We build mowing equipment for fruit growers, contractors and councils, and sell it through farm dealers. Their staff get hurt mowing banks on foot, so we want a radio-controlled tracked lawn mower that is steered from a safe place.

1. We'll build 300 a year, priced in the middle of the market.
2. It cuts a strip at least 480 mm wide. The operator sets the cutting height from the transmitter, from 30 to 130 mm.
3. It climbs and crosses banks of 35 degrees, and does 4 km/h on the level.
4. It mows heavy grass for an hour at a time, and is ready for the next hour within minutes.
5. With the cutter off, it travels on the level for 45 minutes without exhaust, through sheds and tunnels. On-board electrics are 24 V, like the rest of our range.
6. It passes a 1.1 m gate and branches 750 mm above the ground. It is at most 1.2 m long and 230 kg, for a small trailer.
7. The blades stop within 5 seconds of a stop command, of a press on the machine's own stop button, or of a lost radio signal. Stones are held back, yet tall grass gets in.
8. The radio works at 100 m.
9. The front takes a push of 1,600 N at its middle. It also carries our small dozer blade, which needs four 16 mm holes, 224 and 272 mm each side of the middle and 334 mm above the ground.
10. It works in wet grass, dust and rain. Refuelling or recharging, and the daily look at the engine or motors, need no tools.
11. We are a sheet-metal and welding shop. We can't pay for injection moulds or press tools at this volume, and two people assemble each machine with hand tools and a hoist.

# The design

**What the bank and the grass demand**

The mass budget is 185 kg. My tally by groups comes nearer 208 kg, so I size the drives and frame for 208 kg, or 2,040 N.

- Climbing 35 degrees: 2,040 × sin 35 = 1,170 N, plus 2,040 × cos 35 × 0.09 = 150 N of rolling resistance, is 1,320 N.
- Frame: half the weight, 1,020 N, stands on each track.
- Front: 1,600 N, about the push at which the tracks slip.

**1. Petrol cuts, electricity drives**

- Cutter and generator share 26 N m at 3,200 rpm, which is 8.7 kW. An hour of that from sealed lead batteries at 42 Wh/kg needs about 207 kg of them. Lithium is lighter, but isn't recharged within minutes.
- An engine with hydrostatic or belt drive can't travel without exhaust.
- So a 452 cc engine turns the cutter and, by a belt, a 28 V, 1,500 W generator. Two 12 V, 24 Ah batteries feed two track motors.

**2. The engine rides on the cutting deck**

An engine fixed to the frame would need a belt that follows a deck through 131 mm of height. On the deck, its vertical shaft carries the cutter directly. The price is a lift that raises about 58 kg.

**3. A lift with force to spare**

- The deck hangs on four 170 mm arms as a parallelogram, so it stays level.
- Deck and packed grass weigh about 570 + 150 = 720 N, which is 122 N m at level arms. Two 2,000 N actuators on 65 mm cranks give 260 N m there, and about 230 N m at the lowest cut, where 110 N m is needed. One actuator would have only 130 N m against 122.
- A 50 mm stroke swings the arms about 45 degrees, for a cut of 20 to 151 mm. The actuators' screws lock themselves.
- Tie rods turn the rear cranks. The rear hangers are slotted, to take up welding error in the spacing.

**4. Sprockets up high**

A sprocket at the rear roller's height would put the gearbox 27 mm above the ground, behind the deck's outlet. Raised to 341 mm, the gearbox has 283 mm under it.

- Needed on the bank: 1,320 N / 2 × 0.085 m = 56 N m each. The gearmotors (900 W, 30:1) give 69 N m rated and 105 N m peak.
- At 3,500 rpm and 536 mm a turn, that is 3.8 km/h. At the generator's 28 V and light load I expect about 4.7 km/h.
- At peak, the 8 × 7 × 36 key presses on the hub with 8,400 N over 84 mm², or 100 MPa, where a C45 hub yields at about 305 MPa.
- Each gearmotor has a spring brake, to hold the machine on a bank. That takes 1,170 / 2 × 0.085 / 30 = 1.7 N m at each motor; the brake's torque has still to be specified.

**5. Tracks that stand wide**

The tracks are 160 mm wide, with 805 mm between end axles, and press on the ground with about 8 kPa. The treads' outer edges are 477 mm from the middle, so the centre of mass would have to be 477 / tan 35 = 680 mm up before the mower tipped sideways. The whole machine is 658 mm high.

Each wheel has two sealed 6005 bearings on an M20 bolt. The idler slides 50 mm on an M12 screw to tension the track.

**6. Carrying the tracks from thin walls**

The track's centre is 90 mm outside the side plate's inner face, so each side carries 1,020 × 0.09 = 92 N m. The 3 mm wall alone would see 97 MPa at rest, and would yield under a threefold shock. Two 40 × 20 × 2 posts a side take this moment up into an 80 × 40 × 2 rail, at about 35 MPa, and three gussets outside carry it past the bend at the wall's foot, below the posts. That is on the level. Crossing a bank, the lower track takes more than half the weight and a side thrust, and wall, posts and gussets need a sum for that. A second 3 mm plate backs each gearbox.

The 20 × 40 × 2 bumper in S355 spans 641 mm between its arms: 1,600 × 641 / 4 = 256 N m, or about 190 MPa.

**7. Blades that give way**

- A rigid bar would pass a stone's blow to the crankshaft. Three swinging blades fold back.
- They sweep about 538 mm, with a tip speed of 90 m/s. Each pulls with 0.32 kg × 335² × 0.185 m = 6.6 kN, or about 95 MPa on its bush, so blades and bushes are hardened.
- The deck's cheeks are 3 mm sheet, flanged 25 mm outward beside the blades, which pass 11 mm away, or 8 mm if one swings.
- Slit rubber curtains front and rear reach 4 mm below the blades. Grass should part the flaps.

**8. Petrol and sparks kept apart**

Batteries and controls share the rear box with the fuel tank. A partition is welded tight to the tray and sealed against bulkhead and cover, and the tank's bay drains through its floor. Two fans cool the electric side.

The stop button's contact feeds a relay that holds itself. When it drops, the track contactor opens, the ignition is earthed and a spring brake of 10 N m acts on the flywheel. Loss of radio drops the same relay.

With no blade clutch, the blades turn whenever the engine runs, so a lifted hood drops that relay too. An inductive switch on the bulkhead stands 4 mm from the hood's rear tube and lets go at about 10 mm, when the hood's nose has risen 6 / 64 × 858 = 80 mm. A tilt sensor on the relay board also drops the relay.

In the transmitter's travel setting that relay stays in, and a second one earths the ignition and sets the flywheel's brake. The tracks stay live.

**9. A hood that radio waves pass**

A steel hood would screen the aerial. I use formed ASA on a steel frame, with the aerial under its spine. Two toggle latches free the hood, and gas struts hold it open at 70 degrees.

**Making 300 a year**

- Plates and folded parts: laser and press brake, in S235. Sprockets, blade holder and idler forks are S355, and the blades C45. Folds need reliefs and room for the tools.
- Rails, posts and cross tubes: sawn tube, welded in a fixture. Lift sleeves are reamed in line after welding.
- Rollers and idlers: sand-cast ductile iron with cored bores, turned at the bearing seats.
- Pins, hubs and spacers: turned.
- Hood and nose: vacuum-formed over one-sided tools, with draft and round corners.
- Tank: rotationally moulded HDPE. Curtains: cut with a steel-rule die.
- Bought: engine, generator, gearmotors, actuators, tracks, bearings, batteries, controller, radio, lamps, latches, struts and torque hinges.

**Putting it together, and getting back in**

1. Weld, ream and coat the frame, with its clinch parts already in; draw in its bushes.
2. Fit the bulkhead's electrics, the vents and the lift's cranks.
3. Fit wheels, gearmotors and sprockets; lay on and tension the tracks.
4. Build the deck aside with engine, generator and cutter. Bring it in from below and pin it to its arms.
5. Add actuators, outer cranks with the front pivot pins, and tie rods; level the deck.
6. Fit the loaded tray, then the tank.
7. Add rear cover, bumper, nose, lamps and hood.

Leads and fuel hose to the deck hang in loops for its travel. The deck comes out again on four pins, once leads and hose are off. It is lowered first, so that the front pins clear the actuators.

**Check against the brief**

1. Volume: the processes above suit 300 a year, but welding and assembly hours aren't estimated. Price: not costed; it needs those hours and the prices of bought parts.
2. Cut: met, 538 mm wide and 20 to 151 mm high. The machine is 216 mm wider than its cut on each side, so it can't trim close to a wall.
3. Bank: torque met for a straight climb, 56 of 69 N m. Tipping backwards isn't shown until the centre of mass is calculated. Turning on the bank, grip on wet grass and the engine's oil supply at 35 degrees are to be tested. A tilt sensor on the relay board drops the stop relay when the mower tips, at an angle above 35 degrees that is to be found by test. A long climb draws about 1.7 kW, more than the generator gives, and the batteries make up the rest. Speed: about 4.7 km/h with the engine running, but only about 4 on the batteries' 24 V, which leaves no margin; to be tested. If it falls short, the gearmotors need a ratio below 30:1.
4. Endurance: the tank holds 6.9 litres. About half a litre stays below the tap on the level, and up to about 2 litres on a 35-degree bank, so at about 4 litres an hour it lasts some 1.6 or 1.2 hours, to be tested, as is the cut in heavy grass. Refuelling takes minutes.
5. Exhaust-free travel: 576 Wh allows 768 W for 45 minutes on paper, perhaps 500 W at this fast discharge. Level travel takes 2,040 N × 0.09 × 1.1 m/s = 200 W at the tracks. To be tested. Electrics at 24 V: met.
6. Size: met, 1,052 × 970 × 658 mm. Mass: not shown, as the tally's 208 kg is less than a tenth under the limit of 230 kg; to be weighed.
7. Blade stop: about 0.07 kg m² × 335 / 10 = 2.3 s, to be tested, as are thrown stones and the way in for tall grass. After a lost signal the receiver's delay comes on top, and must be set below 2.7 s. The engine's brake is a special order, and without a blade clutch the blades turn whenever the engine runs. A hood switch therefore drops the stop relay, and a travel setting on the transmitter stops the engine and sets its brake while the tracks stay live. Travel then draws on the batteries alone.
8. Radio range: to be tested.
9. Front push: met in the tube, about 190 of 355 MPa. The stress that its bending puts into the 5 mm arms and their welds has yet to be found. Dozer holes: met in size and place. They pierce only the tube's front wall, so how the blade holds there is to be tested. No nut can be held inside, so the holes must go on through the rear wall, with spacers between. The twist from a push near the ground must be worked out too.
10. Weather, and heat under the hood: to be tested. Tool-free refuelling and engine check: met.
11. Tooling: met. There are no injection moulds, and the only special die is a steel rule for the rubber. Hand tools and a hoist: met. Clinch parts would need a small press at the assembly bench, so the sheet-metal shop presses them in before welding, and masks their threads for the coat. Bearings and bushes are drawn in with an M12 screw and plates. The tightest, a pivot bush, takes about 0.15 × 24 MPa × π × 18 × 16 mm = 3,300 N, which is 3,300 × 0.2 × 0.012 = 8 N m on the spanner.

One more open point: the two actuators run without position feedback, so if one stops late, the cross bar between the front cranks must hold them together. A peak of 2,500 N twists it with 163 N m, or 78 MPa against 136 MPa in S235; its bending and welds must be calculated before release.

The tilt sensor, the hood switch, the travel setting and the way of fitting bearings, bushes and clinch parts are untried, and no mower may be released until all four have been tried.

design.py (build123d, millimetres) builds the pieces and their assembly, and ends with product, the parts list, where each made piece names the folder of its shop programs. Its other words: bodies: what moves as one, the first standing still; joins: how the copies of a body hold; joints: a tree, each at 0 in the pose drawn; stops: copies that meet at the end of a range; loops: pins that close a linkage; couples: gears, screws, belts and cables; rolls: how it runs on the floor; cables: drawn only; order: each copy with the way it comes from, and how far; show: about six seconds of the product at work; along: threaded on before the wire is fixed; yearly: how many are made in a year; spec: the ratings, loads, sizes and flows of such a product; drives: what moves each axis. Part 1 of 5:

FILE: design.py
"""Radio-controlled tracked rotary mower. x points to the rear; the left side is -y. A size across is given for the right side."""

import functools
import math
from contextlib import contextmanager

from build123d import *


def sin(degrees):
    return math.sin(math.radians(degrees))


def cos(degrees):
    return math.cos(math.radians(degrees))


def tan(degrees):
    return math.tan(math.radians(degrees))


def polar(centre, radius, degrees):
    return centre[0] + radius * cos(degrees), centre[1] + radius * sin(degrees)


def tangent_angle(a, b):
    """The outward normal of the line that runs anticlockwise from circle a to circle b, each (x, y, radius)."""
    dx, dy = b[0] - a[0], b[1] - a[1]
    return math.degrees(math.atan2(dy, dx) - math.acos((a[2] - b[2]) / math.hypot(dx, dy))) % 360


# Metric fasteners to ISO 4017, 4032, 4762, 7089, 7380 and 10511, by thread
PITCH = {3: 0.5, 4: 0.7, 5: 0.8, 6: 1, 8: 1.25, 10: 1.5, 12: 1.75, 16: 2, 20: 2.5}
CLEAR = {3: 3.4, 4: 4.5, 5: 5.5, 6: 6.6, 8: 9, 10: 11, 12: 13, 20: 20.5}
FLATS = {4: 7, 5: 8, 6: 10, 8: 13, 10: 16, 12: 18, 16: 24, 20: 30}
HEAD = {5: 3.5, 6: 4, 8: 5.3, 10: 6.4, 12: 7.5, 20: 12.5}
NUT = {4: 3.2, 5: 4.7, 6: 5.2, 8: 6.8, 10: 8.4, 12: 10.8, 16: 13, 20: 18}
LOCK_NUT = {4: 5, 5: 6.2, 6: 7, 8: 9.2, 10: 11.4, 12: 14.4, 20: 24}
WASHER = {6: (6.4, 12, 1.6), 8: (8.4, 16, 1.6), 10: (10.5, 20, 2), 12: (13, 24, 2.5), 20: (21, 37, 3)}
PAN_HEAD = {3: (5.6, 2.4), 4: (8, 3.1), 5: (9.5, 3.7)}
CLINCH = {4: (5.4, 7.9, 2), 5: (6.4, 8.7, 2), 6: (8.7, 11, 4)}  # shank, body, height
E_CLIP = {6: (12, 0.7), 12: (23, 1.3)}  # DIN 6799, by groove: outside, thickness
BEARING_BORE, BEARING_RING, BEARING_D, BEARING_W, BEARING_GRIP = 25, 32, 47, 12, 0.012  # 6005-2RS, in an M7 seat and on an m5 spigot
SPECK, WELD_PLAY = 0.1, 0.5  # the latter at each side, where welded or folded pieces move in each other
EDGE_BREAK = 0.3  # brushed onto the cut edges of the long sheets that a hand meets

# Side plates
SIDE_Y, SIDE_T, SKIN_T = 315, 3, 2
OUT_Y = SIDE_Y + SIDE_T
NOSE, PEAK, TAIL = (-373, 450, 131), (49, 656, 0), (411, 481, 123)
FRONT_SLOPE, REAR_SLOPE = tangent_angle(PEAK, NOSE) - 90, 90 - tangent_angle(TAIL, PEAK)
TAIL_X, TAIL_LOW, SILL_Z, FLOOR_Z, FLOOR_END = TAIL[0] + TAIL[2], 458, 306, 295, 488
WALL_FRONT, WALL_ROUND, WALL_REAR, WALL_HEEL = -259, 50, 400, (372, 174)
FOOT_Y = 380
WINDOW_TIP, WINDOW_CHIN, WINDOW_ARC, WINDOW_TOP, WINDOW_REAR, WINDOW_HEEL = (-402, 488), (-364, 394), 149, 502, -80, -109
WINDOW_KNEE, TONGUE_R = -270, 13
GEAR_WINDOW = ((0, 136, 36), (-44, 127, 26), (44, 127, 26), (0, 112, 30))  # lobes, from the sprocket's axis
VENT_X, VENT_Z, VENT_SLOT, VENT_PITCH, VENT_COUNT = 430, (498, 409), (6, 80), 11, 7
VENT_SCREW_Z, TRAY_SCREWS = (545, 362), ((413, 315), (468, 315))
ACCESS_D = 30
PLUG_WELDS, PLUG_WELD = ((-284, 381), (-43, 381)), (22, 4)  # slots through which the rail is welded

# Frame
TUBE, TUBE_WALL, TUBE_R, RAIL_H = 40, 2, 4, 80
RAIL_X, RAIL_TOP, RAIL_Y = (-445, 170), 388, SIDE_Y - TUBE
REAR_TUBE_X, CRUSH_TUBE = 365, 14
BULKHEAD_X, BULKHEAD_TOP = 366, 610
BOX_X = BULKHEAD_X + SKIN_T
MOTOR_PLATE = ((113, 166), (350, 166), (350, 290), (305, 394), (200, 394), (113, 350))
GUSSET_X, GUSSET, GUSSET_T = (-181, 0, 222), (55, 100), 4
PARTITION_Y, PARTITION_GAP, EDGE_SEAL = 82, 3.6, (6, 6)  # the seal's width, and its grip on the sheet's edge
POST_X, POST, POST_LOW = (-225, 60), (40, 20), 170  # they carry the track beams' moment into the rails
RAIL_PLUG = (3, 8, 2)  # flange, depth, wall
LEAD_D, LEAD_CLIP, LEAD_CLIP_X, LEAD_Y = 5, (16, 1.5), (100, -50, -280, -410), 302  # the lamps' leads lie on the rails
SEAL_Y, SEAL_X, SEAL, SEAL_GAP, SEAL_LEDGE = (-280, PARTITION_Y + (SKIN_T - EDGE_SEAL[0]) / 2), 375.5, (8, 5), 3.4, 15  # both seals are squeezed by about 30 %

# Running gear
TRACK_Y, TRACK_W, TRACK_T, LINKS = 405, 160, 12, 34
TREAD_H, TREAD_AT, STRIP = 14, 47, (26, 4)
TREAD = ((16, -25), (11, -9), (11, 9), (16, 25), (3, 25), (-4, 10), (-16, 7), (-16, -7), (-4, -10), (3, -25))
GUIDE_H, GUIDE_GAP, GUIDE_W, GUIDE_LONG = 22, 28, 18, (38, 18)
CORE_R, CORE_PROUD, POCKET = 11, 6, (43, 8, 16)  # the pockets guide the track to 2 either way, as its lugs do at the idler
TRACK_IN = TRACK_T + TREAD_H
ROLLER_R, ROLLER_W, ROLLER_RIM, ROLLER_WAIST, ROLLER_HUB = 59, 96, 12, 32, 84
IDLER_R, IDLER_W, IDLER_RIM, IDLER_WEB, IDLER_HUB, HUB_R = 84, 24, 9, 8, 56, 31
WHEEL_BORE, SPACER_D, SPACER_BORE, SPACER_NOSE, SPACER_PLAY = 42, 31.6, 20.5, (24.7, 4), 0.25  # the axle bolt takes up the play at each side
AXLE_STOP, AXLE_STOP_LEAD = (52, 65, 5), 4
IDLER, SPROCKET = (-370, TRACK_IN + IDLER_R + CORE_PROUD), (253, 341)
ROLLER_X, ROLLER_Z = (65, 435), TRACK_IN + ROLLER_R
SPROCKET_WRAP, SPROCKET_TIP, SPROCKET_T, TEETH, GULLET_R = 82, 89, 12, 8, 19
GULLET_AT, HUB_BOLT_AT, HUB_PCD = 7.5, 25, 76
SPROCKET_SLOT = (55, 10, 42)  # radius, width, degrees
HUB_D, HUB_FLANGE, HUB_FLANGE_T, HUB_BOSS, HUB_IN = 45, 98, 8, (38, 3), 374
HUB_OUT = TRACK_Y + SPROCKET_T / 2 + HUB_FLANGE_T
HUB_LONG = HUB_OUT + HUB_BOSS[1] - HUB_IN
HUB_WASHER = (40, 17, 6)  # DIN 7349, thick enough to bridge the hub's bore
SHAFT_D, SHAFT_KEY, SHAFT_KEYWAY = 25, (8, 7, 36), 3.3  # DIN 6885 A 8 x 7
BEAM_W, BEAM_T, BEAM_TOP, BEAM_LOW, BEAM_X = 120, 3, 158, 58, (-373, 362)
BEAM_IN = BEAM_W / 2 - BEAM_T
BEAM_NOSE, BEAM_TAIL_R, BEAM_NOTCH = -399, 22, (-245, 76)
BEAM_WINDOW, BEAM_WINDOW_LOW, BEAM_WINDOW_Y = (-153, -98), 84, 364
IDLER_SLOT, ROLLER_SLOT, TENSION_TRAVEL, TAKE_UP = 82, 22, 50, 7
FORK_T, FORK_H, FORK_BACK, FORK_NOSE, FORK_IN = 4, 50, 94, 22, BEAM_IN - 4 - WELD_PLAY
TENSION_PLATE = (70, 6)
AXLE_LONG, TENSION_LONG = 150, 200

# Gearmotors
GEARBOX_DEEP, GEARBOX_HALF, GEARBOX_NOSE, GEARBOX_BOLTS = 58, 58, (62, 52), (84, 76)
MOTOR_UP, MOTOR_D, MOTOR_LONG, BRAKE = 122, 100, 130, (84, 36)

# Deck lift
PIVOT = (-323, 363)
CRANK_SPACING = 324
CRANK_LEAN, CRANK_PIN, CRANK_TIE, CRANK_BAR = 13.5, 65, 92, 121
ARM, ARM_RISE, ARM_SWING = 170, 15, 22.5  # the arm swings so far each way from mid stroke; at the top, the hangers stay clear of the tie rods
CRANK_T, CRANK_Y, OUTER_CRANK_Y, CRANK_HUB, CRANK_END = 6, 263, 320, 21, 16
CROSS_BAR_D, PIN_D, PIN_HEAD, PIN_GROOVE = 22, 16, (24, 2), 12
BAR_FLAT = 9  # from the cross bar's axis; it clocks the cranks, which stand on its shoulder
BUSH_D, BUSH_GRIP, BUSH_FLANGE, BUSH_LONG, SLEEVE_D = 18, 0.04, (24, 1), 17, 25
SLEEVE_Y = (CRANK_Y + CRANK_T + BUSH_FLANGE[1] + WELD_PLAY, SIDE_Y + 1)
REAR_PIN_Y = SLEEVE_Y[1] + BUSH_FLANGE[1] + WELD_PLAY  # the pin's head lies low, clear of the track
PIVOTS = (PIVOT, (PIVOT[0] + CRANK_SPACING, PIVOT[1]))
ROD_PIN = polar(PIVOT, CRANK_PIN, 90 + CRANK_LEAN)
ACTUATOR_PIN, ACTUATOR_Y, STROKE, ROD_OUT = (-90, ROD_PIN[1]), 294.5, 50, 45
ACTUATOR_SPAN = ACTUATOR_PIN[0] - ROD_PIN[0]
ACTUATOR_GEARS, ACTUATOR_TUBE, ACTUATOR_MOTOR, ACTUATOR_W, ACTUATOR_EYE, ROD_D = (17, 47), 165, (44, 151, 37), 40, 15, 16
ROD_EYE, ROD_EYE_END, ROD_EYE_BACK, ROD_EYE_BOLT, ROD_SOCKET = 25, 11, 35, 24, 12
ROD_EYE_ROUND, ROD_EYE_HOLES = 10, (ROD_D + 0.25, 15, 8.2)  # socket, bush, cross bolt
EYE_COLLAR, EYE_PLAY, ACTUATOR_BORE = (19.6, 12.5), 0.1, 12  # of the bushes on which the actuator swings
LUG_T, LUG_BASE, LUG_HOLE = 5, 36, 8.4  # its front edge is upright, 4 behind the actuator's gear case
LUG_Y = ACTUATOR_Y - ACTUATOR_EYE / 2 - 0.5 - LUG_T
TIE_D, TIE_ROD, TIE_HOLE = 12, 260, 12.2  # the rod buckles at 9 kN, and takes 2.5 when the deck strikes the ground
BALL_D, BALL_W, ROD_END_HEAD, ROD_END_SHANK, ROD_END_LONG, ROD_END_THREAD = 22.2, 16, (32, 12), 17.5, 50, 22  # ISO 12240-4 K, M12

# Deck and cutter
DECK_X, DECK_HALF, DECK_T, DECK_TOP, DECK_LOW, DECK_LIP = (-414, 270), 283, 3, 238, 132, 24
DECK_UNDER = DECK_TOP - DECK_T
DECK_FLANGE, DECK_FLANGE_X = 25, -330
CUTTER_X, CUT_D, CUT_Z = -70, 540, 138
ENGINE_PLATE, ENGINE_PLATE_T, ENGINE_PCD, ENGINE_HOLE = 230, 4, 254, 70
ENGINE_Z = DECK_TOP + ENGINE_PLATE_T
CRANKSHAFT_D, CRANKSHAFT_KEY, CRANKSHAFT_KEYWAY, CRANKSHAFT_LONG = 25.4, (6.35, 6.35, 45), 3, 79  # SAE J609, 1 inch
BLADE_BOLT_D, BLADE_BOLT_PITCH = 11.11, 1.27  # 7/16-20 UNF
HANGER_BASE, HANGER_END, HANGER_Y = 70, 15, CRANK_Y - BUSH_FLANGE[1] - WELD_PLAY - CRANK_T
HANGER_HEEL = 20  # of the rear hangers, which pass 4 ahead of the gearboxes
HANGER_TAB, TAB_PLAY, HANGER_SLOT = 30, 0.2, (5, PIN_D + 0.3)  # the rear pins' slots take up what welding leaves in the spacing
ARM_TIPS = [polar(p, ARM, ARM_RISE) for p in PIVOTS]
GENERATOR_X, GENERATOR_D, GENERATOR_H, GENERATOR_EARS, GENERATOR_SHAFT, BELT_SLOT = 193, 125, 135, 94, 17, 30  # 15 in to lay the belt on, 15 out to take it up
BELT_Z, BELT, PULLEY_D, PULLEY_W = 214, (9.7, 8), (94, 64), 16  # XPZ belt
BELT_COVER_X, BELT_COVER_HALF, BELT_COVER_DEEP, BELT_COVER_FLANGE, BELT_COVER_SCREW_X = (-130, 248), 56, 50, 24, (-90, 140)
GENERATOR_HOLE, CLEAN_OUT, CUTTER_COLLAR = 36, (50, 58), 5  # for the generator's shaft; hole and rim of the belt cover's plug; the collar that shuts that cover
HOLDER_Z, HOLDER_T, HOLDER_R, HOLDER_HUB, HOLDER_END, HOLDER_PCD = 153, 10, 105, 52, 22, 66
CUTTER_HUB_TOP, CUTTER_HUB_D, CUTTER_FLANGE, CUTTER_PILOT, CUTTER_WASHER = 228, 44, (86, 10), 36, (34, 4, 8)
BLADE_T, BLADE_W, BLADE_HEEL, BLADE_STEP, BLADE_WING, BLADE_BEVEL, BLADE_EDGE_X = 4, 50, 25, (32, 60), (24, 30), 30, 80
BLADE_BUSH, BLADE_PLAY, BLADE_SWING = (19.8, 32, 3), 0.5, (-157, 124)  # the bush's shank, flange and thickness
BLADE_HOLE, BUSH_ROOT = 20, 0.5  # the hole is countersunk for the round at the root of the bush
BLADE_RISE = HOLDER_Z - BLADE_PLAY / 2 - BLADE_T - CUT_Z
BLADE_REACH = math.sqrt((CUT_D / 2) ** 2 - (BLADE_W / 2 + BLADE_WING[0]) ** 2 / 2) - HOLDER_R
CURTAIN_W, CURTAIN_T, CURTAIN_TOP, CURTAIN_LOW, CURTAIN_SLIT, FLAP_PITCH, FLAPS = 552, 4, 229, 134, (4, 198), 82, 7
CURTAIN_SCREW_Y, CURTAIN_BAR_Z, CURTAIN_BAR, CURTAIN_TAB, CURTAIN_STRIP = (-240, -80, 80, 240), 216, (30, 3), 28, (22, 2)
CURTAIN_X = (-408, 264)
CURTAIN_BOLT = 11  # from the curtain to the bolt in the deck's cheek

# Hood: its panel has axes of its own, along its rim
HOOD_AT, HOOD_TILT, HOOD_T, HOOD_HALF, HOOD_LONG, DRAFT = (-489, 503), 3, 2.5, 288, 825, 3
HOOD_LINE = ((-12, -19), (18, 28), (35, 37), (426, 93), (450, 82), (545, 98), (850, 39))
BONNET_LINE, BONNET_HALF, BONNET_TILT = ((12, 14), (41, 38.5), (423, 38.5)), 153, 7
SPINE_LINE, SPINE_HALF = ((380, 78), (546, 121), (800, 72), (850, 16)), 96
SHOULDER_LINE, SHOULDER_HALF = ((400, 78), (545, 105), (850, 46)), 116  # the ledge at each side of the spine
HOOD_VENT, HOOD_VENT_AT = (18, 130, 6), (438, 197)  # an opening in the step, at each side
NOSE_RIB = ((100, 0, 47), (422, 0, 77), 6, 24)  # tip, root and their radii
FORK_RIB = ((536, 68, 115), (446, 10, 78), 4, 22)
HOOD_NOTCH = (21, 145, 200)  # depth, half widths
HOOD_SCREW_X, HOOD_SCREW_Z = (110, 400, 760), 22
CHEEK_Y, HOOD_STRIP_Y, HOOD_STRIP_END, HOOD_STRIP_TURN = 290, 288, 345, 57
CHEEK_SILL = ((-500, 498), (-460, 498), (-445, 483), (-412, 483), (-392, 509), (340, 525))
HOOD_TUBE, HOOD_TUBES = (15, 1.5, 2), ((-425, 493), (327, 535))
HOOD_PIVOT, HOOD_PIVOT_R, HOOD_OPEN, HOOD_LUG_T = (354, 599), 10, 70, 4
HOOD_BUSH, HOOD_PLAY = (12.6, 17.6, 2), WELD_PLAY  # shank, flange and its thickness; play at each side of the cheek
HOOD_LUG_Y = CHEEK_Y + SKIN_T + HOOD_PLAY
STRUT_TOP, STRUT_Y = (-19, 590), 304
STRUT_FOOT, STRUT_EYE, STRUT_PIN, STRUT_TUBE, STRUT_ROD = (240, 542), (16, 9.6), 8, (15, 215), 6
STRUT_FULL_STROKE = 150  # the strut stops the open hood, and has stroke to spare when the hood is shut
STRUT_SHUT = math.dist(STRUT_TOP, STRUT_FOOT)
STRUT_LEAN = math.degrees(math.atan2(STRUT_TOP[1] - STRUT_FOOT[1], STRUT_TOP[0] - STRUT_FOOT[0]))
STRUT_STROKE = math.dist(polar(HOOD_PIVOT, math.dist(STRUT_TOP, HOOD_PIVOT), math.degrees(math.atan2(STRUT_TOP[1] - HOOD_PIVOT[1], STRUT_TOP[0] - HOOD_PIVOT[0])) - HOOD_OPEN), STRUT_FOOT) - STRUT_SHUT
LATCH_X, LATCH_PIVOT, LATCH_SCREWS, LATCH_OPEN = -378, (-48, 8), (-34, -61), 100

# Nose, lamps and bumper
NOSE_T, NOSE_RIM, NOSE_HALF = 2.5, -465, SIDE_Y - 0.5
NOSE_BROW = ((340, 490), (290, 490), (280, 499), (185, 499), (130, 523))  # y, z
LAMP_Y, LAMP_Z, LAMP, LAMP_FACE, LAMP_STUDS = 175, 452, (158, 38, 18), (145, 25), 110
LAMP_FIN, LAMP_FIN_AT = (150, 47, 2), (1, 6)
POCKET_MOUTH, POCKET_FLOOR, POCKET_X, POCKET_DROP = (214, 80, 24), (176, 54, 12), -480, 3
LAMP_BAR = (50, 4)
BUMPER_X, BUMPER_Z, BUMPER, BUMPER_R, BUMPER_Y, BUMPER_END = -512, 334, (20, 40), 66, 475, -406
BUMPER_HOLES, BUMPER_HOLE = (224, 272), 16
BUMPER_ARM, BUMPER_ARM_Z, BUMPER_ARM_END, BUMPER_BOLTS = (44, 5), 328, -360, ((-428, 324), (-372, 324))

# Rear cover and box
HINGE, HINGE_Y, HINGE_W, HINGE_KNUCKLE, HINGE_LEAF, HINGE_SCREWS, HINGE_OPEN = (361, 618), (-220, 0, 220), 48, 10, (3.5, 38), 28, 75  # so far open, the cover stands clear of the rising hood
HINGE_SCREW_Z, HINGE_SCREW_X = 593, 388
STOP_X, STOP_Y, STOP_HOLE = 419, -77, 22.3  # IEC 60947-5-1
FILLER_X, FILLER_Y, FILLER_TURN = 412, (90, 275), 39
THUMB_Z, TRAY_FRONT, TRAY_TOP, TRAY_FLANGE = 470, BOX_X + 1, 480, (387, 479, 34)
FAN, FAN_T, GUARD_WIRE, FAN_HOLES, FAN_BORE, FAN_PLATE, MESH_T = 80, 15, 1.6, 71.5, 76, (90, 208), 0.5
BATTERY, BATTERY_X, BATTERY_Y, BATTERY_POSTS = (77, 181, 170), BOX_X + 0.3, (-192, -11), 140
STRAP_W, STRAP_LEG, CLAMP_LEG, BATTERY_STOP, STOP_SCREWS = 30, 32, 26, (60, 15, 3), 40
TANK_LINE = ((372, 297), (483, 297), (527, 455), (527, 503), (492, 556), (372, 556))
TANK_Y, TANK_WALL, TANK_ROUND, NECK, NECK_AT, NECK_TOP = (87, 305), 3.5, 14, (50, 40), (446, 196), 581
NECK_BLEND, NECK_ROUND = 3, 4.5
TAP_AT, TAP_D, TANK_CLAMP = (140, 324), 16, (116, 100, 80)
DRAINS, DRAIN = ((439, 92), (439, 299)), (78, 6)  # spilt petrol and its vapour leave the tank's bay here
OUTLET_X, OUTLET, OUTLET_COUNT = 464, (28, 6), 13  # the fans' air leaves under the regulator
FLOOR_TOP = FLOOR_Z + SKIN_T
STRAP_Z, TANK_TOP = FLOOR_TOP + BATTERY[2], TANK_LINE[-1][1]
# Electric units: place (y, z), size (across, high, deep), screw spacing
CONTROLLER = ((-202, 545), (140, 80, 38), 154)  # behind the bulkhead
CONTACTOR = ((480, 503), (36, 48, 50), 48)  # on the partition, at x and z
RECEIVER = ((62, 535), (40, 24, 14), 50)  # upright, behind the bulkhead
REGULATOR = ((sum(BATTERY_Y) / 2, 48), (144, 66, 36), 158)  # on the tray's back, in the fans' air
CHARGE_FUSE = ((-250, 48), (44, 22, 16), 56)  # on the tray's back
SOLENOID = ((-150, 340), (40, 44, 40), 56)  # ahead of the bulkhead
HOOD_SWITCH = ((54, HOOD_TUBES[1][1]), (30, 16, 27.5), 42)  # ahead of the bulkhead; its face stands 4 behind the hood's rear tube
BUS_BLOCK = ((10, 112), (80, 36, 26), 92)  # on the tray's back, measured up its slope
BREAKER = ((-210, 112), (38, 50, 44), 52)  # through the tray's back
GAUGE = ((-115, 112), (48, 26, 10), 62)  # through the tray's back
PANEL_PLAY = (1, 7)  # of those two in their openings
BOARD_AT, BOARD, BOARD_CORNER, BOARD_HOLES, STANDOFF = (-36, 553), (160, 90, 2), 3, (150, 80), 8
PLUG_ROW, PLUG_SIDE = -39, 72  # the board's sockets, from its middle
BOARD_PLUGS = {**{name: (u, PLUG_ROW) for name, u in (("stop", -58), ("engine", -35), ("starter", -14), ("left lamp", 9), ("right lamp", 19), ("left lift", 31), ("right lift", 45), ("supply", 61))},
               **{name: (-PLUG_SIDE, v) for name, v in (("gauge", -18), ("lower fan", -4), ("upper fan", 10), ("controller", 24))}, "contactor": (PLUG_SIDE, 17), "receiver": (PLUG_SIDE, 29), "hood switch": (58, 29)}
GROMMETS, GROMMET = [*[(y, 486) for y in (-282, -240, -150, -105, -48, 22, 58)], (62, 584)], (16, 22, 28)  # bore, hole, rim
AERIAL, AERIAL_X = (20, 70, 2), 690  # under the hood's plastic spine
SOCKET_WALL, SOCKET_DEEP = 1.5, 5
CLIP_W, CLIP_T, CLIP_REACH, LOOM_D, HOSE_D = 15, 2, 9, 16, 9  # DIN 3016 clips
LOOM_STUD, HOSE_STUD, WALL_STUD = (100, -180), (-60, 185), (-196, 400)  # two on the deck, one on the bulkhead
TRAY_SLOPE = math.degrees(math.atan2(TAIL_LOW - FLOOR_Z, TAIL_X - FLOOR_END))

# Transmitter
RADIO, RADIO_X, RADIO_FOOT, RADIO_WAIST, RADIO_STICKS, RADIO_TOGGLES, RADIO_GRIP = (118, 220, 58), 598, 140, 38, 74, (38, 55, 72), (124, 46, 10)
RADIO_SLEEVE, RADIO_BEZEL = (13, 64), (23, 29, 2.5)


# ---------------------------------------------------------------- shapes that several pieces use

BASE = (Align.CENTER, Align.CENTER, Align.MIN)
HUNG = (Align.CENTER, Align.CENTER, Align.MAX)
CUT = Mode.SUBTRACT
UP, DOWN, AHEAD, ASTERN, TO_LEFT, TO_RIGHT = (0, 0, 1), (0, 0, -1), (-1, 0, 0), (1, 0, 0), (0, -1, 0), (0, 1, 0)


def hull(*circles):
    """The outline round circles (x, y, radius) that are listed anticlockwise."""
    leaves = [tangent_angle(a, b) for a, b in zip(circles, circles[1:] + circles[:1])]
    with BuildSketch() as outline:
        with BuildLine():
            for k, circle in enumerate(circles):
                turn, following = (leaves[k] - leaves[k - 1]) % 360, circles[(k + 1) % len(circles)]
                if circle[2]:
                    CenterArc(circle[:2], circle[2], leaves[k - 1], turn)
                Line(polar(circle, circle[2], leaves[k]), polar(following, following[2], leaves[k]))
        make_face()
    return outline.sketch


def nearest(vertices, *points):
    return [min(vertices, key=lambda v: math.dist((v.X, v.Y), p)) for p in points]


def bent(points, thickness, radii=None):
    """The section of a bent sheet that lies to the left of the line through points; inside radii of one thickness, unless given."""
    ways = [(Vector(b) - Vector(a)).normalized() for a, b in zip(points, points[1:])]
    lefts = [Vector(-way.Y, way.X) for way in ways]
    back = [Vector(p) + (a + b) * (thickness / (1 + a.dot(b))) for p, a, b in zip(points, lefts[:1] + lefts, lefts + lefts[-1:])]
    back = [(p.X, p.Y) for p in back]
    with BuildSketch() as section:
        Polygon(*points, *back[::-1], align=None)
        for k, radius in enumerate(radii or [thickness] * (len(points) - 2), 1):
            inside, outside = (back[k], points[k]) if ways[k - 1].cross(ways[k]).Z > 0 else (points[k], back[k])
            fillet(nearest(section.vertices(), inside), radius)
            fillet(nearest(section.vertices(), outside), radius + thickness)
    return section.sketch


def cut_edges(sheet, thickness):
    """The edges along a sheet's outline and windows, on both faces. Round holes stay square, for clinched parts and bolts."""
    normals = {}
    for face in sheet.faces():
        for edge in face.edges():
            normals.setdefault(edge, []).append(face.normal_at(edge @ 0.5))
    return [edge for edge, pair in normals.items() if not edge.is_closed and round(edge.length, 3) != thickness and abs(pair[0].dot(pair[-1])) < cos(60)]


def block(x, y, z):
    """A box between the given pairs of coordinates."""
    return Solid.make_box(abs(x[1] - x[0]), abs(y[1] - y[0]), abs(z[1] - z[0]), Plane((min(x), min(y), min(z))))


def rod(diameter, start, end):
    way = Vector(end) - Vector(start)
    return Solid.make_cylinder(diameter / 2, way.length, Plane(start, z_dir=way))


def turned(*outline):
    """A piece turned about z from its half section (radius, z); a third number rounds that corner."""
    with BuildPart() as piece:
        with BuildSketch(Plane.XZ) as section:
            Polygon(*[corner[:2] for corner in outline], align=None)
            for corner in outline:
                if corner[2:]:
                    fillet(nearest(section.vertices(), corner[:2]), corner[2])
        revolve(axis=Axis.Z)
    return piece.part


def mirrored(half):
    """The whole outline of a wheel from the half above its middle plane."""
    return *half, *[(r, -z, *blend) for r, z, *blend in half[::-1]]


def ring(outside, bore, length, lead=0.0):
    with BuildPart() as piece:
        Cylinder(outside / 2, length, align=BASE)
        Hole(bore / 2)
        if lead:
            chamfer(piece.edges().filter_by(GeomType.CIRCLE), lead)
    return piece.part


def socket(diameter, length, start, way):
    """A round socket for a screwed plug, IEC 61076-2, with its key."""
    with BuildPart() as piece:
        add(rod(diameter, start, Vector(start) + Vector(way) * length))
        with BuildSketch(Plane(Vector(start) + Vector(way) * length, z_dir=way)):
            Circle(diameter / 2 - SOCKET_WALL)
            with Locations((diameter / 2 - SOCKET_WALL, 0)):
                Rectangle(SOCKET_WALL, SOCKET_WALL, mode=CUT)
        extrude(amount=-SOCKET_DEEP, mode=CUT)
    return piece.part


def box_tube(width, height, wall, length, corner=TUBE_R):
    """Hollow section along z from 0."""
    with BuildPart() as piece:
        with BuildSketch():
            RectangleRounded(width, height, corner)
            RectangleRounded(width - 2 * wall, height - 2 * wall, corner - wall, mode=CUT)
        extrude(amount=length)
    return piece.part


def both(sizes):
    return [sign * size for size in sizes for sign in (-1, 1)]


def screws_of(unit):
    (y, z), _, spacing = unit
    return [(y - spacing / 2, z), (y + spacing / 2, z)]


def top_z(x):
    """The height of the side plates' straight top edges."""
    return PEAK[1] - abs(x - PEAK[0]) * tan(FRONT_SLOPE if x < PEAK[0] else REAR_SLOPE)


def on_top(x, y=0, up=0):
    """A place on those edges, with z square to them."""
    return Pos(x, y, top_z(x)) * Rot(0, -FRONT_SLOPE if x < PEAK[0] else REAR_SLOPE, 0) * Pos(0, 0, up)


def crown():
    """The body's outline from the side, above the sill."""
    with BuildSketch() as outline:
        add(hull(NOSE, TAIL, PEAK))
        fillet(nearest(outline.vertices(), PEAK[:2]), 10)
    return outline.sketch


# ---------------------------------------------------------------- frame

LATCH_PLACE = Pos(LATCH_X, top_z(LATCH_X)) * Rot(0, 0, FRONT_SLOPE)
LATCH_HOLES = [tuple((LATCH_PLACE * Pos(0, v)).position)[:2] for v in LATCH_SCREWS]
GEARBOX_HOLES = [(u, v) for u in both([GEARBOX_BOLTS[0] / 2]) for v in both([GEARBOX_BOLTS[1] / 2])]


def actuator_window():
    knee = (WINDOW_KNEE, WINDOW_TOP)
    brow, lap, heel = (WINDOW_REAR, WINDOW_TOP), (WINDOW_REAR, ACTUATOR_PIN[1] + 4), (WINDOW_HEEL, WINDOW_CHIN[1])
    with BuildSketch() as window:
        with BuildLine():
            RadiusArc(WINDOW_TIP, knee, WINDOW_ARC)
            Polyline(knee, brow, lap, ACTUATOR_PIN, heel, WINDOW_CHIN, WINDOW_TIP)
        make_face()
        with Locations(ACTUATOR_PIN):
            Circle(TONGUE_R, mode=CUT)
        fillet(nearest(window.vertices(), brow, heel, WINDOW_CHIN), 8)
        fillet(nearest(window.vertices(), WINDOW_TIP), 3)
    return window.sketch


def gearbox_seat():
    """The holes for a gearbox's nose and bolts."""
    with BuildSketch() as holes:
        with Locations(SPROCKET):
            Circle(GEARBOX_NOSE[0] / 2 + 0.25)
            with Locations(*GEARBOX_HOLES):
                Circle(CLEAR[8] / 2)
    return holes.sketch


@functools.cache
def make_left_side_plate(brushed=True):
    """Lies as seen from the left, with its inner face on z = 0. Its foot is folded out over the track beam."""
    fold, knee, chin = BEAM_TOP + 2 * SIDE_T, (WALL_FRONT, SILL_Z), (RAIL_X[0], SILL_Z)
    with BuildPart() as plate:
        with BuildSketch() as outline:
            add(crown())
            Polygon((TAIL_X, TAIL[1]), (TAIL_X, TAIL_LOW), (FLOOR_END, FLOOR_Z), (WALL_REAR, FLOOR_Z), (WALL_REAR, WALL_HEEL[1] + 10), WALL_HEEL, (WALL_HEEL[0], fold),
                    (WALL_FRONT, fold), knee, chin, (chin[0], NOSE[1]), align=None)
            fillet(nearest(outline.vertices(), knee), WALL_ROUND)
            fillet(nearest(outline.vertices(), chin, (FLOOR_END, FLOOR_Z), (WALL_REAR, FLOOR_Z)), 4)
            add(actuator_window(), mode=CUT)
            add(gearbox_seat(), mode=CUT)
            for u, v, radius in GEAR_WINDOW:
                with Locations((SPROCKET[0] + u, SPROCKET[1] + v)):
                    Circle(radius, mode=CUT)
            with Locations(*[(VENT_X, z) for z in VENT_Z]), GridLocations(VENT_PITCH, 0, VENT_COUNT, 1):
                Rectangle(*VENT_SLOT, mode=CUT)
            with Locations(*PLUG_WELDS):
                SlotOverall(*PLUG_WELD, mode=CUT)
            for diameter, places in ((SLEEVE_D + 0.2, PIVOTS), (CLEAR[8], BUMPER_BOLTS), (CLEAR[5], TRAY_SCREWS), (CLEAR[6], [(VENT_X, z) for z in VENT_SCREW_Z]),
                                     (ACCESS_D, [STRUT_TOP]), (LUG_HOLE, [ACTUATOR_PIN]), (CLINCH[4][0], LATCH_HOLES)):
                with Locations(*places):
                    Circle(diameter / 2, mode=CUT)
        extrude(amount=SIDE_T)
        with BuildSketch(Plane.YZ.offset(WALL_FRONT)):
            add(bent(((BEAM_TOP, FOOT_Y - SIDE_Y), (BEAM_TOP, 0), (fold + 5, 0)), SIDE_T))
        extrude(amount=WALL_HEEL[0] - WALL_FRONT)
        add(block(BEAM_WINDOW, (0, fold), (BEAM_WINDOW_Y - SIDE_Y, FOOT_Y)), mode=CUT)
        if brushed:
            chamfer(cut_edges(plate.part, SIDE_T), EDGE_BREAK)
    return plate.part


def make_right_side_plate(brushed=True):
    with BuildPart() as plate:
        add(make_left_side_plate(brushed))
        mirror(about=Plane.XY, mode=Mode.REPLACE)
    return plate.part


RAIL_HOLES = [(x, z - RAIL_TOP + RAIL_H / 2, d) for d, places in ((SLEEVE_D, PIVOTS), (CRUSH_TUBE, BUMPER_BOLTS)) for x, z in places]


def make_side_rail():
    with BuildPart() as rail:
        with Locations(Plane.YZ.offset(RAIL_X[0])):
            add(box_tube(TUBE, RAIL_H, TUBE_WALL, RAIL_X[1] - RAIL_X[0]))
        for x, z, diameter in RAIL_HOLES:
            add(rod(diameter, (x, -TUBE, z), (x, TUBE, z)), mode=CUT)
    return rail.part


def make_crush_tube():
    return ring(CRUSH_TUBE - 0.3, CLEAR[8], TUBE, 0.3)


def make_rail_plug():
    """Shuts a rail's end, z = 0. The ribs that grip the tube aren't drawn"""
    flange, deep, wall = RAIL_PLUG
    with BuildPart() as plug:
        with BuildSketch():
            RectangleRounded(TUBE, RAIL_H, TUBE_R)
        extrude(amount=flange)
        with Locations((0, 0, -deep)):
            add(box_tube(TUBE - 2 * TUBE_WALL, RAIL_H - 2 * TUBE_WALL, wall, deep, TUBE_R - 1))
    return plug.part


LEAD_Z = LEAD_CLIP[1] + LEAD_D / 2 + SPECK


def make_lead_clip():
    """The lead runs along x, and is pressed in from above."""
    size, wall = LEAD_CLIP
    with BuildPart() as clip:
        Box(size, size, wall, align=BASE)
        with BuildSketch(Plane.YZ):
            with Locations((0, LEAD_Z)):
                Circle(LEAD_D / 2 + wall)
                Circle(LEAD_D / 2 + SPECK, mode=CUT)
                Rectangle(0.7 * LEAD_D, size, align=(Align.CENTER, Align.MIN), mode=CUT)
        extrude(amount=size / 4, both=True)
    return clip.part


def make_wall_post():
    return box_tube(*POST, TUBE_WALL, RAIL_TOP - RAIL_H - POST_LOW)


def make_front_tube():
    return box_tube(TUBE, TUBE, TUBE_WALL, 2 * RAIL_Y)


def make_rear_tube():
    return box_tube(TUBE, TUBE, TUBE_WALL, 2 * SIDE_Y)


BOARD_POSTS = [(BOARD_AT[0] + u, BOARD_AT[1] + v) for u in (0, *both([BOARD_HOLES[0] / 2])) for v in both([BOARD_HOLES[1] / 2])]
HINGE_HOLES = [y + u for y in HINGE_Y for u in both([HINGE_SCREWS / 2])]
STRAP_BOLTS = [*[(y, STRAP_Z + STRAP_LEG - 9) for y in BATTERY_Y], *[(NECK_AT[1] + u, TANK_TOP + CLAMP_LEG - 9) for u in both([TANK_CLAMP[2] / 2])]]
HINGE_NUTS = [(y, HINGE_SCREW_Z) for y in HINGE_HOLES]
BULKHEAD_STUDS = [*screws_of(CONTROLLER), *screws_of(SOLENOID), *screws_of(HOOD_SWITCH), *[(RECEIVER[0][0], RECEIVER[0][1] + v) for v in both([RECEIVER[2] / 2])]]


def make_bulkhead(brushed=True):
    """x runs across the machine, y up, z to the rear. Over the electrics its top is folded to a ledge for the cover's seal."""
    ledge = [(top_z(BULKHEAD_X + z) - SEAL_GAP / cos(REAR_SLOPE), z) for z in (0, SEAL_LEDGE)]
    fold, relief = ledge[0][0] - 3 * SKIN_T, 3
    with BuildPart() as wall:
        with BuildSketch():
            with Locations((0, FLOOR_Z)):
                Rectangle(2 * SIDE_Y, BULKHEAD_TOP - FLOOR_Z, align=(Align.CENTER, Align.MIN))
            for diameter, places in ((4, BULKHEAD_STUDS), (5, [WALL_STUD]), (4.2, BOARD_POSTS), (CLINCH[4][0], HINGE_NUTS), (CLINCH[6][0], STRAP_BOLTS), (GROMMET[1], GROMMETS), (TAP_D + 14, [TAP_AT])):
                with Locations(*places):
                    Circle(diameter / 2, mode=CUT)
        extrude(amount=SKIN_T)
        add(block((SEAL_Y[0] - relief, SEAL_Y[1]), (fold, BULKHEAD_TOP), (0, SKIN_T)), mode=CUT)
        with BuildSketch(Plane.YZ.offset(SEAL_Y[0])):
            add(bent(((fold - 1, 0), *ledge), SKIN_T))
        extrude(amount=SEAL_Y[1] - relief - SEAL_Y[0])
        if brushed:
            chamfer(cut_edges(wall.part, SKIN_T), EDGE_BREAK)
    return wall.part


def make_cover_seal():
    with BuildPart() as seal:
        Box(SEAL[0], SEAL_Y[1] - SEAL_Y[0], SEAL[1], align=BASE)
    return seal.part


def box_section(gap):
    """The inside of the rear box from the side: on the tray, and so far short of the bulkhead and the cover."""
    front, radius = BOX_X + gap, TAIL[2] - gap
    heel, knee = (FLOOR_END - SKIN_T * tan(TRAY_SLOPE / 2), FLOOR_TOP), (TAIL_X - SKIN_T, TAIL_LOW + SKIN_T * tan(45 - TRAY_SLOPE / 2))
    rim, brow = (TAIL[0] + math.sqrt(radius ** 2 - (TAIL[1] - TRAY_TOP) ** 2), TRAY_TOP), polar(TAIL, radius, 90 - REAR_SLOPE)
    with BuildSketch() as section:
        with BuildLine():
            Polyline(brow, (front, top_z(front) - gap / cos(REAR_SLOPE)), (front, FLOOR_TOP), heel, knee, (knee[0], TRAY_TOP), rim)
            RadiusArc(rim, brow, -radius)
        make_face()
        fillet(nearest(section.vertices(), heel, knee), SKIN_T)
    return section.sketch


def make_partition():
    """Shuts the tank's bay off from the electrics: welded tight along the tray's floor and back, and sealed at its other edges."""
    with BuildPart() as wall:
        with BuildSketch():
            add(box_section(PARTITION_GAP))
            with Locations(*screws_of(CONTACTOR)):
                Circle(2, mode=CUT)
        extrude(amount=SKIN_T)
    return wall.part


def make_partition_seal():
    """Grips the partition's edge, and presses on the bulkhead and the cover. Its end fills the joint ahead of the tray."""
    width, grip = EDGE_SEAL
    with BuildPart() as seal:
        with BuildSketch():
            add(box_section(PARTITION_GAP - SEAL[1]))
            add(box_section(PARTITION_GAP + grip), mode=CUT)
            with Locations((BOX_X, FLOOR_Z)):
                Rectangle(TRAY_FRONT - BOX_X, SKIN_T, align=Align.MIN)
        extrude(amount=width / 2, both=True)
        extrude(box_section(PARTITION_GAP), amount=SKIN_T / 2, both=True, mode=CUT)
    return seal.part


def make_lamp_bar():
    with BuildPart() as bar:
        with BuildSketch():
            Rectangle(2 * SIDE_Y, LAMP_BAR[0])
            with Locations(*[(y, 0) for y in both([LAMP_Y])]):
                Circle(6, mode=CUT)
                with GridLocations(LAMP_STUDS, 0, 2, 1):
                    Circle(CLEAR[5] / 2, mode=CUT)
        extrude(amount=LAMP_BAR[1])
    return bar.part


def make_motor_plate():
    with BuildPart() as plate:
        with BuildSketch() as outline:
            Polygon(*MOTOR_PLATE, align=None)
            fillet(outline.vertices(), 4)
            add(gearbox_seat(), mode=CUT)
        extrude(amount=SIDE_T)
    return plate.part


def make_gusset():
    with BuildPart() as gusset:
        with BuildSketch():
            Polygon((8, 0), (GUSSET[0], 0), (GUSSET[0], 8), (8, GUSSET[1]), (0, GUSSET[1]), (0, 8), align=None)
        extrude(amount=GUSSET_T / 2, both=True)
    return gusset.part


@functools.cache
def make_left_track_beam(brushed=True):
    """A channel, open below, centred on z = 0; its window looks toward +z."""
    cheek_top, tail = BEAM_TOP - 2 * BEAM_T - 2, (ROLLER_X[1] + 2, BEAM_LOW + BEAM_TAIL_R + 1, BEAM_TAIL_R)
    shoulder = (BEAM_X[1], cheek_top)
    toe = polar(tail, BEAM_TAIL_R, tangent_angle(tail, (*shoulder, 0)))
    with BuildPart() as beam:
        with BuildSketch(Plane.YZ.offset(BEAM_NOSE)):
            add(bent(((BEAM_LOW, -BEAM_W / 2), (BEAM_TOP, -BEAM_W / 2), (BEAM_TOP, BEAM_W / 2), (BEAM_LOW, BEAM_W / 2)), BEAM_T))
        extrude(amount=tail[0] + BEAM_TAIL_R - BEAM_NOSE)
        with BuildSketch() as side:
            with BuildLine():
                Polyline(toe, shoulder, (BEAM_X[1], BEAM_TOP), (BEAM_X[0], BEAM_TOP), (BEAM_X[0], cheek_top), (BEAM_NOSE, cheek_top - 12), (BEAM_NOSE, BEAM_LOW + 24),
                         (BEAM_NOSE + 20, BEAM_LOW), (tail[0], BEAM_LOW))
                ThreePointArc((tail[0], BEAM_LOW), polar(tail, BEAM_TAIL_R, 0), toe)
            make_face()
            fillet(nearest(side.vertices(), (BEAM_NOSE, cheek_top - 12), (BEAM_NOSE, BEAM_LOW + 24), (BEAM_NOSE + 20, BEAM_LOW)), 20)
            with Locations((IDLER[0] - TAKE_UP + IDLER_SLOT / 2, IDLER[1])):
                SlotCenterToCenter(IDLER_SLOT, CLEAR[20], mode=CUT)
            with Locations((ROLLER_X[0], ROLLER_Z + ROLLER_SLOT / 2)):
                SlotCenterToCenter(ROLLER_SLOT, CLEAR[20], rotation=90, mode=CUT)
            with Locations((ROLLER_X[1], ROLLER_Z)):
                Circle(CLEAR[20] / 2, mode=CUT)
        extrude(amount=BEAM_W, both=True, mode=Mode.INTERSECT)
        add(block((BEAM_NOSE, BEAM_NOTCH[0]), (cheek_top, BEAM_TOP), both([BEAM_NOTCH[1] / 2])), mode=CUT)
        with BuildSketch(Plane.XY.offset(BEAM_WINDOW_Y - TRACK_Y)):
            with Locations((sum(BEAM_WINDOW) / 2, BEAM_TOP)):
                Rectangle(BEAM_WINDOW[1] - BEAM_WINDOW[0], 2 * (BEAM_TOP - cheek_top))
        extrude(amount=BEAM_W, mode=CUT)
        with BuildSketch():
            with Locations((sum(BEAM_WINDOW) / 2, BEAM_TOP)):
                RectangleRounded(BEAM_WINDOW[1] - BEAM_WINDOW[0], 2 * (BEAM_TOP - BEAM_WINDOW_LOW), 9)
        extrude(amount=BEAM_W, mode=CUT)
        if brushed:
            chamfer(cut_edges(beam.part, BEAM_T), EDGE_BREAK)
    return beam.part


def make_right_track_beam(brushed=True):
    with BuildPart() as beam:
        add(make_left_track_beam(brushed))
        mirror(about=Plane.XY, mode=Mode.REPLACE)
    return beam.part


def make_tension_plate():
    """Stands across the beam behind its window; the origin is on the tension screw."""
    top = BEAM_TOP - BEAM_T - IDLER[1]
    with BuildPart() as plate:
        with BuildSketch() as outline:
            with Locations((0, top)):
                Rectangle(2 * BEAM_IN, TENSION_PLATE[0], align=(Align.CENTER, Align.MAX))
            chamfer(outline.vertices().group_by(Axis.Y)[-1], 7)
            Circle(CLEAR[12] / 2, mode=CUT)
        extrude(amount=TENSION_PLATE[1])
    return plate.part


def make_axle_stop():
    """A saddle inside each cheek of the beam, in which the middle roller's spacer seats; the origin is on the axle."""
    width, high, thick = AXLE_STOP
    seat = SPACER_D / 2 + 2 * SPECK
    with BuildPart() as stop:
        with BuildSketch() as outline:
            with Locations((0, high)):
                Rectangle(width, high + 2 * AXLE_STOP_LEAD, align=(Align.CENTER, Align.MAX))
            with Locations((0, -seat)):
                SlotCenterToCenter(2 * seat, 2 * seat, rotation=90, mode=CUT)
            fillet(outline.vertices().group_by(Axis.Y)[0], AXLE_STOP_LEAD)
        extrude(amount=thick)
    return stop.part


def make_pivot_sleeve():
    return ring(SLEEVE_D - 0.2, BUSH_D, SLEEVE_Y[1] - SLEEVE_Y[0], 0.5)


def lug(height, base, end, hole, thickness):
    """Stands on y = 0, between the two ends of base, with its eye on the y axis."""
    with BuildPart() as piece:
        with BuildSketch():
            add(hull((base[0], 0, 0), (base[1], 0, 0), (0, height, end)))
            with Locations((0, height)):
                Circle(hole / 2, mode=CUT)
        extrude(amount=thickness)
    return piece.part


def make_actuator_lug():
    return lug(ACTUATOR_PIN[1] - RAIL_TOP, (-TONGUE_R, LUG_BASE - TONGUE_R), TONGUE_R, LUG_HOLE, LUG_T)


def make_hood_lug():
    return lug(BULKHEAD_X - HOOD_PIVOT[0], both([HOOD_PIVOT_R + 0.5]), HOOD_PIVOT_R, 8.3, HOOD_LUG_T)


STUD_COLLAR = SIDE_Y - STRUT_Y - STRUT_EYE[1] / 2 - 0.2
STUD_GROOVE, STUD_CLIP = STUD_COLLAR + STRUT_EYE[1] + 0.4, E_CLIP[6][1] + 0.05


def make_strut_stud():
    pin, end = (STRUT_PIN - 0.1) / 2, STUD_GROOVE + 3
    return turned((0, 0), (6, 0), (6, STUD_COLLAR), (pin, STUD_COLLAR), (pin, STUD_GROOVE), (3, STUD_GROOVE), (3, STUD_GROOVE + STUD_CLIP), (pin, STUD_GROOVE + STUD_CLIP), (pin, end - 0.5), (pin - 0.5, end), (0, end))


# ---------------------------------------------------------------- running gear

TRACK_CIRCLES = ((*SPROCKET, SPROCKET_WRAP), (*IDLER, IDLER_R + CORE_PROUD), (ROLLER_X[1], ROLLER_Z, ROLLER_R))
CORD = 3.3  # the steel cords lie so far from the track's inner face


def grown(circles, by):
    return [(x, y, radius + by) for x, y, radius in circles]


def track_places(shift):
    """A place on the track's inner face for each link, shift links on from a core: x along the track, y outward."""
    leaves = [tangent_angle(a, b) for a, b in zip(TRACK_CIRCLES, TRACK_CIRCLES[1:] + TRACK_CIRCLES[:1])]
    runs = []
    for k, circle in enumerate(TRACK_CIRCLES):
        following, turn = TRACK_CIRCLES[(k + 1) % 3], (leaves[k] - leaves[k - 1]) % 360
        runs.append((math.radians(turn) * (circle[2] + CORD), circle, leaves[k - 1], turn))
        runs.append((math.dist(polar(circle, circle[2], leaves[k]), polar(following, following[2], leaves[k])), circle, leaves[k], 0))
    whole = sum(run[0] for run in runs)
    first = math.radians(GULLET_AT + 360 / TEETH - leaves[-1]) * (SPROCKET_WRAP + CORD)
    places = []
    for link in range(LINKS):
        along = (first + (link + shift) * whole / LINKS) % whole
        for length, circle, start, turn in runs:
            if along <= length:
                angle = start + turn * along / length
                places.append(Pos(*polar(circle, circle[2], angle)) * Rot(0, 0, angle - 90) * Pos(0 if turn else -along, 0))
                break
            along -= length
    return places


def tread_lug():
    with BuildPart() as piece:
        for height, spread in ((TRACK_T - 5, (1.55, 1.3)), (TRACK_IN + 0.5, (1, 1))):
            with BuildSketch(Plane.XZ.offset(-height)):
                Polygon(*[(u * spread[0], v * spread[1]) for u, v in TREAD], align=None)
        loft(ruled=True)
    return piece.part


def guide_lugs():
    """A pair of guide lugs, with the core between them on which the sprocket pulls."""
    with BuildPart() as piece:
        with BuildSketch():
            Polygon((-GUIDE_LONG[0] / 2, 3), (-GUIDE_LONG[1] / 2, -GUIDE_H), (GUIDE_LONG[1] / 2, -GUIDE_H), (GUIDE_LONG[0] / 2, 3), align=None)
        extrude(amount=GUIDE_GAP / 2 + GUIDE_W, both=True)
        Box(100, 100, GUIDE_GAP, mode=CUT)
        with BuildSketch():
            with Locations((0, CORE_R - CORE_PROUD)):
                Circle(CORE_R)
            with Locations((0, 3)):
                Rectangle(30, 30, align=(Align.CENTER, Align.MIN), mode=CUT)
        extrude(amount=GUIDE_GAP / 2, both=True)
    return piece.part

def make_track():
    with BuildPart() as track:
        for thickness, width in ((TRACK_T, TRACK_W), (TRACK_T + STRIP[1], STRIP[0])):
            with BuildSketch():
                add(hull(*grown(TRACK_CIRCLES, thickness)))
                add(hull(*TRACK_CIRCLES), mode=CUT)
            extrude(amount=width / 2, both=True)
        with Locations(*track_places(0.5)):
            Box(POCKET[0], 2 * POCKET[1], POCKET[2], mode=CUT)
        with Locations(*track_places(0)):
            add(guide_lugs())
        with Locations(*[p * Pos(0, 0, -TREAD_AT) for p in track_places(0.8)], *[p * Pos(0, 0, TREAD_AT) * Rot(0, 180, 0) for p in track_places(0.3)]):
            add(tread_lug())
        extrude(hull(*grown(TRACK_CIRCLES, TRACK_IN)), amount=TRACK_W, both=True, mode=Mode.INTERSECT)
    return track.part


def wheel(hub, *face):
    """A wheel with two bearing seats; face runs from the hub's end out to the middle plane."""
    seat, lead = (BEARING_D - BEARING_GRIP) / 2, 0.8
    return turned(*mirrored([(WHEEL_BORE / 2, hub / 2 - BEARING_W), (seat, hub / 2 - BEARING_W), (seat, hub / 2 - lead), (seat + lead, hub / 2), *face]))


ROLLER_FACE = ((HUB_R, ROLLER_HUB / 2), (ROLLER_R - 8, ROLLER_W / 2), (ROLLER_R - 2, ROLLER_W / 2), (ROLLER_R, ROLLER_W / 2 - 2), (ROLLER_R, ROLLER_W / 2 - ROLLER_RIM + 1),
               (ROLLER_R - 1, ROLLER_W / 2 - ROLLER_RIM), (ROLLER_WAIST, ROLLER_W / 2 - ROLLER_RIM - 3, 4))
IDLER_FACE = ((HUB_R - 1, IDLER_HUB / 2), (HUB_R, IDLER_HUB / 2 - 1), (HUB_R + 1, IDLER_W / 2, 8), (HUB_R + 13, IDLER_WEB / 2, 12), (IDLER_R - IDLER_RIM - 14, IDLER_WEB / 2, 12),
              (IDLER_R - IDLER_RIM + 2, IDLER_W / 2), (IDLER_R - 2, IDLER_W / 2), (IDLER_R, IDLER_W / 2 - 2))


def make_roller():
    return wheel(ROLLER_HUB, *ROLLER_FACE)


def make_idler():
    return wheel(IDLER_HUB, *IDLER_FACE)


ROLLER_SPACERS = (ROLLER_HUB - 2 * BEARING_W, BEAM_IN - SPACER_PLAY - ROLLER_HUB / 2)  # between the bearings, and outside each
IDLER_SPACERS = (IDLER_HUB - 2 * BEARING_W, FORK_IN - SPACER_PLAY - IDLER_HUB / 2)


def inner_tube(length):
    return ring(SPACER_D, BEARING_BORE, length, 0.5)


def spacer(length):
    """Its shoulder meets the bearing on z = 0, its spigot is pressed through the inner ring, and its nose centres the inner tube."""
    bore, r, seat, nose, tip = SPACER_BORE / 2, SPACER_D / 2, (BEARING_BORE + BEARING_GRIP) / 2, SPACER_NOSE[0] / 2, BEARING_W + SPACER_NOSE[1]
    return turned((bore, 1 - length), (bore + 1, -length), (r - 1, -length), (r, 1 - length), (r, 0), (seat, 0), (seat, BEARING_W - 1), (nose, BEARING_W), (nose, tip - 0.7), (nose - 0.7, tip),
                  (bore + 0.5, tip), (bore, tip - 0.5))


def make_roller_tube():
    return inner_tube(ROLLER_SPACERS[0])


def make_roller_spacer():
    return spacer(ROLLER_SPACERS[1])


def make_idler_tube():
    return inner_tube(IDLER_SPACERS[0])


def make_idler_spacer():
    return spacer(IDLER_SPACERS[1])


def make_idler_fork():
    """The axle runs along y through the origin."""
    with BuildPart() as fork:
        with BuildSketch():
            add(bent(((-FORK_NOSE, FORK_IN), (FORK_BACK, FORK_IN), (FORK_BACK, -FORK_IN), (-FORK_NOSE, -FORK_IN)), FORK_T))
        extrude(amount=FORK_H / 2, both=True)
        fillet(fork.edges().filter_by(Axis.Y).group_by(Axis.X)[0], 20)
        add(rod(CLEAR[20], (0, -BEAM_W, 0), (0, BEAM_W, 0)), mode=CUT)
        add(rod(CLEAR[12], (FORK_BACK - 1, 0, 0), (FORK_BACK + 2 * FORK_T, 0, 0)), mode=CUT)
    return fork.part


HUB_BOLTS = [polar((0, 0), HUB_PCD / 2, HUB_BOLT_AT + 90 * k) for k in range(4)]


def make_sprocket():
    with BuildPart() as sprocket:
        with BuildSketch() as outline:
            Circle(SPROCKET_TIP)
            with PolarLocations(SPROCKET_WRAP - CORE_PROUD + GULLET_R, TEETH, GULLET_AT):
                Circle(GULLET_R, mode=CUT)
            fillet([v for v in outline.vertices() if len([e for e in outline.edges() if e.distance_to(v) < 1e-6 and e.radius > GULLET_R + 1]) == 1], 5)
            Circle(HUB_D / 2 + 0.15, mode=CUT)
            for k in range(4):
                SlotArc(Edge.make_circle(SPROCKET_SLOT[0], start_angle=-SPROCKET_SLOT[2] / 2, end_angle=SPROCKET_SLOT[2] / 2).rotate(Axis.Z, HUB_BOLT_AT + 45 + 90 * k), SPROCKET_SLOT[1] + 2, mode=CUT)
        extrude(amount=SPROCKET_T / 2, both=True)
        with Locations(*HUB_BOLTS):
            Cylinder(5, SPROCKET_T, mode=CUT)
    return sprocket.part


def keyway(bore, width, depth, z):
    return block((0, bore / 2 + depth), both([width / 2]), z)


def make_sprocket_hub():
    """z points outward from the end that meets the shaft's shoulder."""
    bore, top = SHAFT_D / 2 + 0.01, HUB_OUT - HUB_IN
    with BuildPart() as hub:
        add(turned((bore, 0.8), (bore + 0.8, 0), (HUB_D / 2 - 1, 0), (HUB_D / 2, 1), (HUB_D / 2, top - HUB_FLANGE_T), (HUB_FLANGE / 2, top - HUB_FLANGE_T), (HUB_FLANGE / 2, top - 0.8),
                   (HUB_FLANGE / 2 - 0.8, top), (HUB_BOSS[0] / 2, top), (HUB_BOSS[0] / 2, HUB_LONG), (bore, HUB_LONG)))
        add(keyway(SHAFT_D, SHAFT_KEY[0], SHAFT_KEYWAY, (0, HUB_LONG)), mode=CUT)
        with Locations(*[(*p, top) for p in HUB_BOLTS]):
            Cylinder(CLEAR[10] / 2, HUB_FLANGE_T, align=HUNG, mode=CUT)
    return hub.part


def parallel_key(width, height, length):
    """Lies along z and stands on x = 0."""
    with BuildPart() as key:
        with BuildSketch(Plane.YZ):
            SlotOverall(length, width, rotation=90)
        extrude(amount=height)
    return key.part


def make_sprocket_key():
    return parallel_key(*SHAFT_KEY)


SHAFT_SHOULDER = HUB_IN - SIDE_Y
SHAFT_THREAD = (SHAFT_SHOULDER + HUB_LONG - 2, SHAFT_SHOULDER + HUB_LONG + HUB_WASHER[2] + 25)
SHAFT_KEY_AT = (SHAFT_D / 2 - 4, 0, SHAFT_SHOULDER + HUB_LONG / 2)
SPLIT_PIN_Z = SHAFT_SHOULDER + HUB_LONG + HUB_WASHER[2] + NUT[16] + 2.5


def make_gearbox():
    """Two-stage spur gearbox: z is the output axis, pointing outward from the mounting face; y is up."""
    with BuildPart() as case:
        with BuildSketch():
            RectangleRounded(2 * GEARBOX_HALF, 2 * GEARBOX_HALF, 22)
            add(hull((0, 0, GEARBOX_HALF - 2), (0, MOTOR_UP, MOTOR_D / 2 + 4)))
            with Locations((0, GEAR_WINDOW[1][1])):
                SlotCenterToCenter(2 * GEAR_WINDOW[2][0], 44)
        extrude(amount=-GEARBOX_DEEP)
        Cylinder(GEARBOX_NOSE[0] / 2, GEARBOX_NOSE[1], align=BASE)
        chamfer(case.edges().group_by(Axis.Z)[-1], 3)
        for u, v, radius in ((0, MOTOR_UP + 6, 26), (-50, 131, 12), (20, 146, 12), (-32, 141, 4), (50, 138, 4), (50, 117, 4)):  # bearing and screw bosses
            with Locations((u, v)):
                Cylinder(radius, SIDE_T - (radius < 20) * 0.5, align=BASE)
        with Locations((-50, 131, 0.5)):
            Cylinder(8, SIDE_T, align=BASE, mode=CUT)
        add(rod(30.1, (0, 0, -40), (0, 0, GEARBOX_NOSE[1])), mode=CUT)
        add(rod(40.1, (0, 0, -30.1), (0, 0, -9.9)), mode=CUT)
        with Locations(*GEARBOX_HOLES):
            Cylinder(4, 18, align=HUNG, mode=CUT)
    return case.part


def make_gearbox_shaft():
    with BuildPart() as shaft:
        add(turned((0, -39), (15, -39), (15, -30), (20, -30), (20, -10), (15, -10), (15, SHAFT_SHOULDER), (SHAFT_D / 2, SHAFT_SHOULDER), (SHAFT_D / 2, SHAFT_THREAD[0] - 1),
                   (SHAFT_D / 2 - 1, SHAFT_THREAD[0]), (8, SHAFT_THREAD[0]), (8, SHAFT_THREAD[1] - 1), (7, SHAFT_THREAD[1]), (0, SHAFT_THREAD[1])))
        with Locations(SHAFT_KEY_AT):
            add(make_sprocket_key(), mode=CUT)
        add(rod(4, (-10, 0, SPLIT_PIN_Z), (10, 0, SPLIT_PIN_Z)), mode=CUT)
    return shaft.part


MOTOR_SOCKETS = {"power": (20, MOTOR_LONG - 28), "signals": (12, MOTOR_LONG - 54)}  # size, and place along the motor
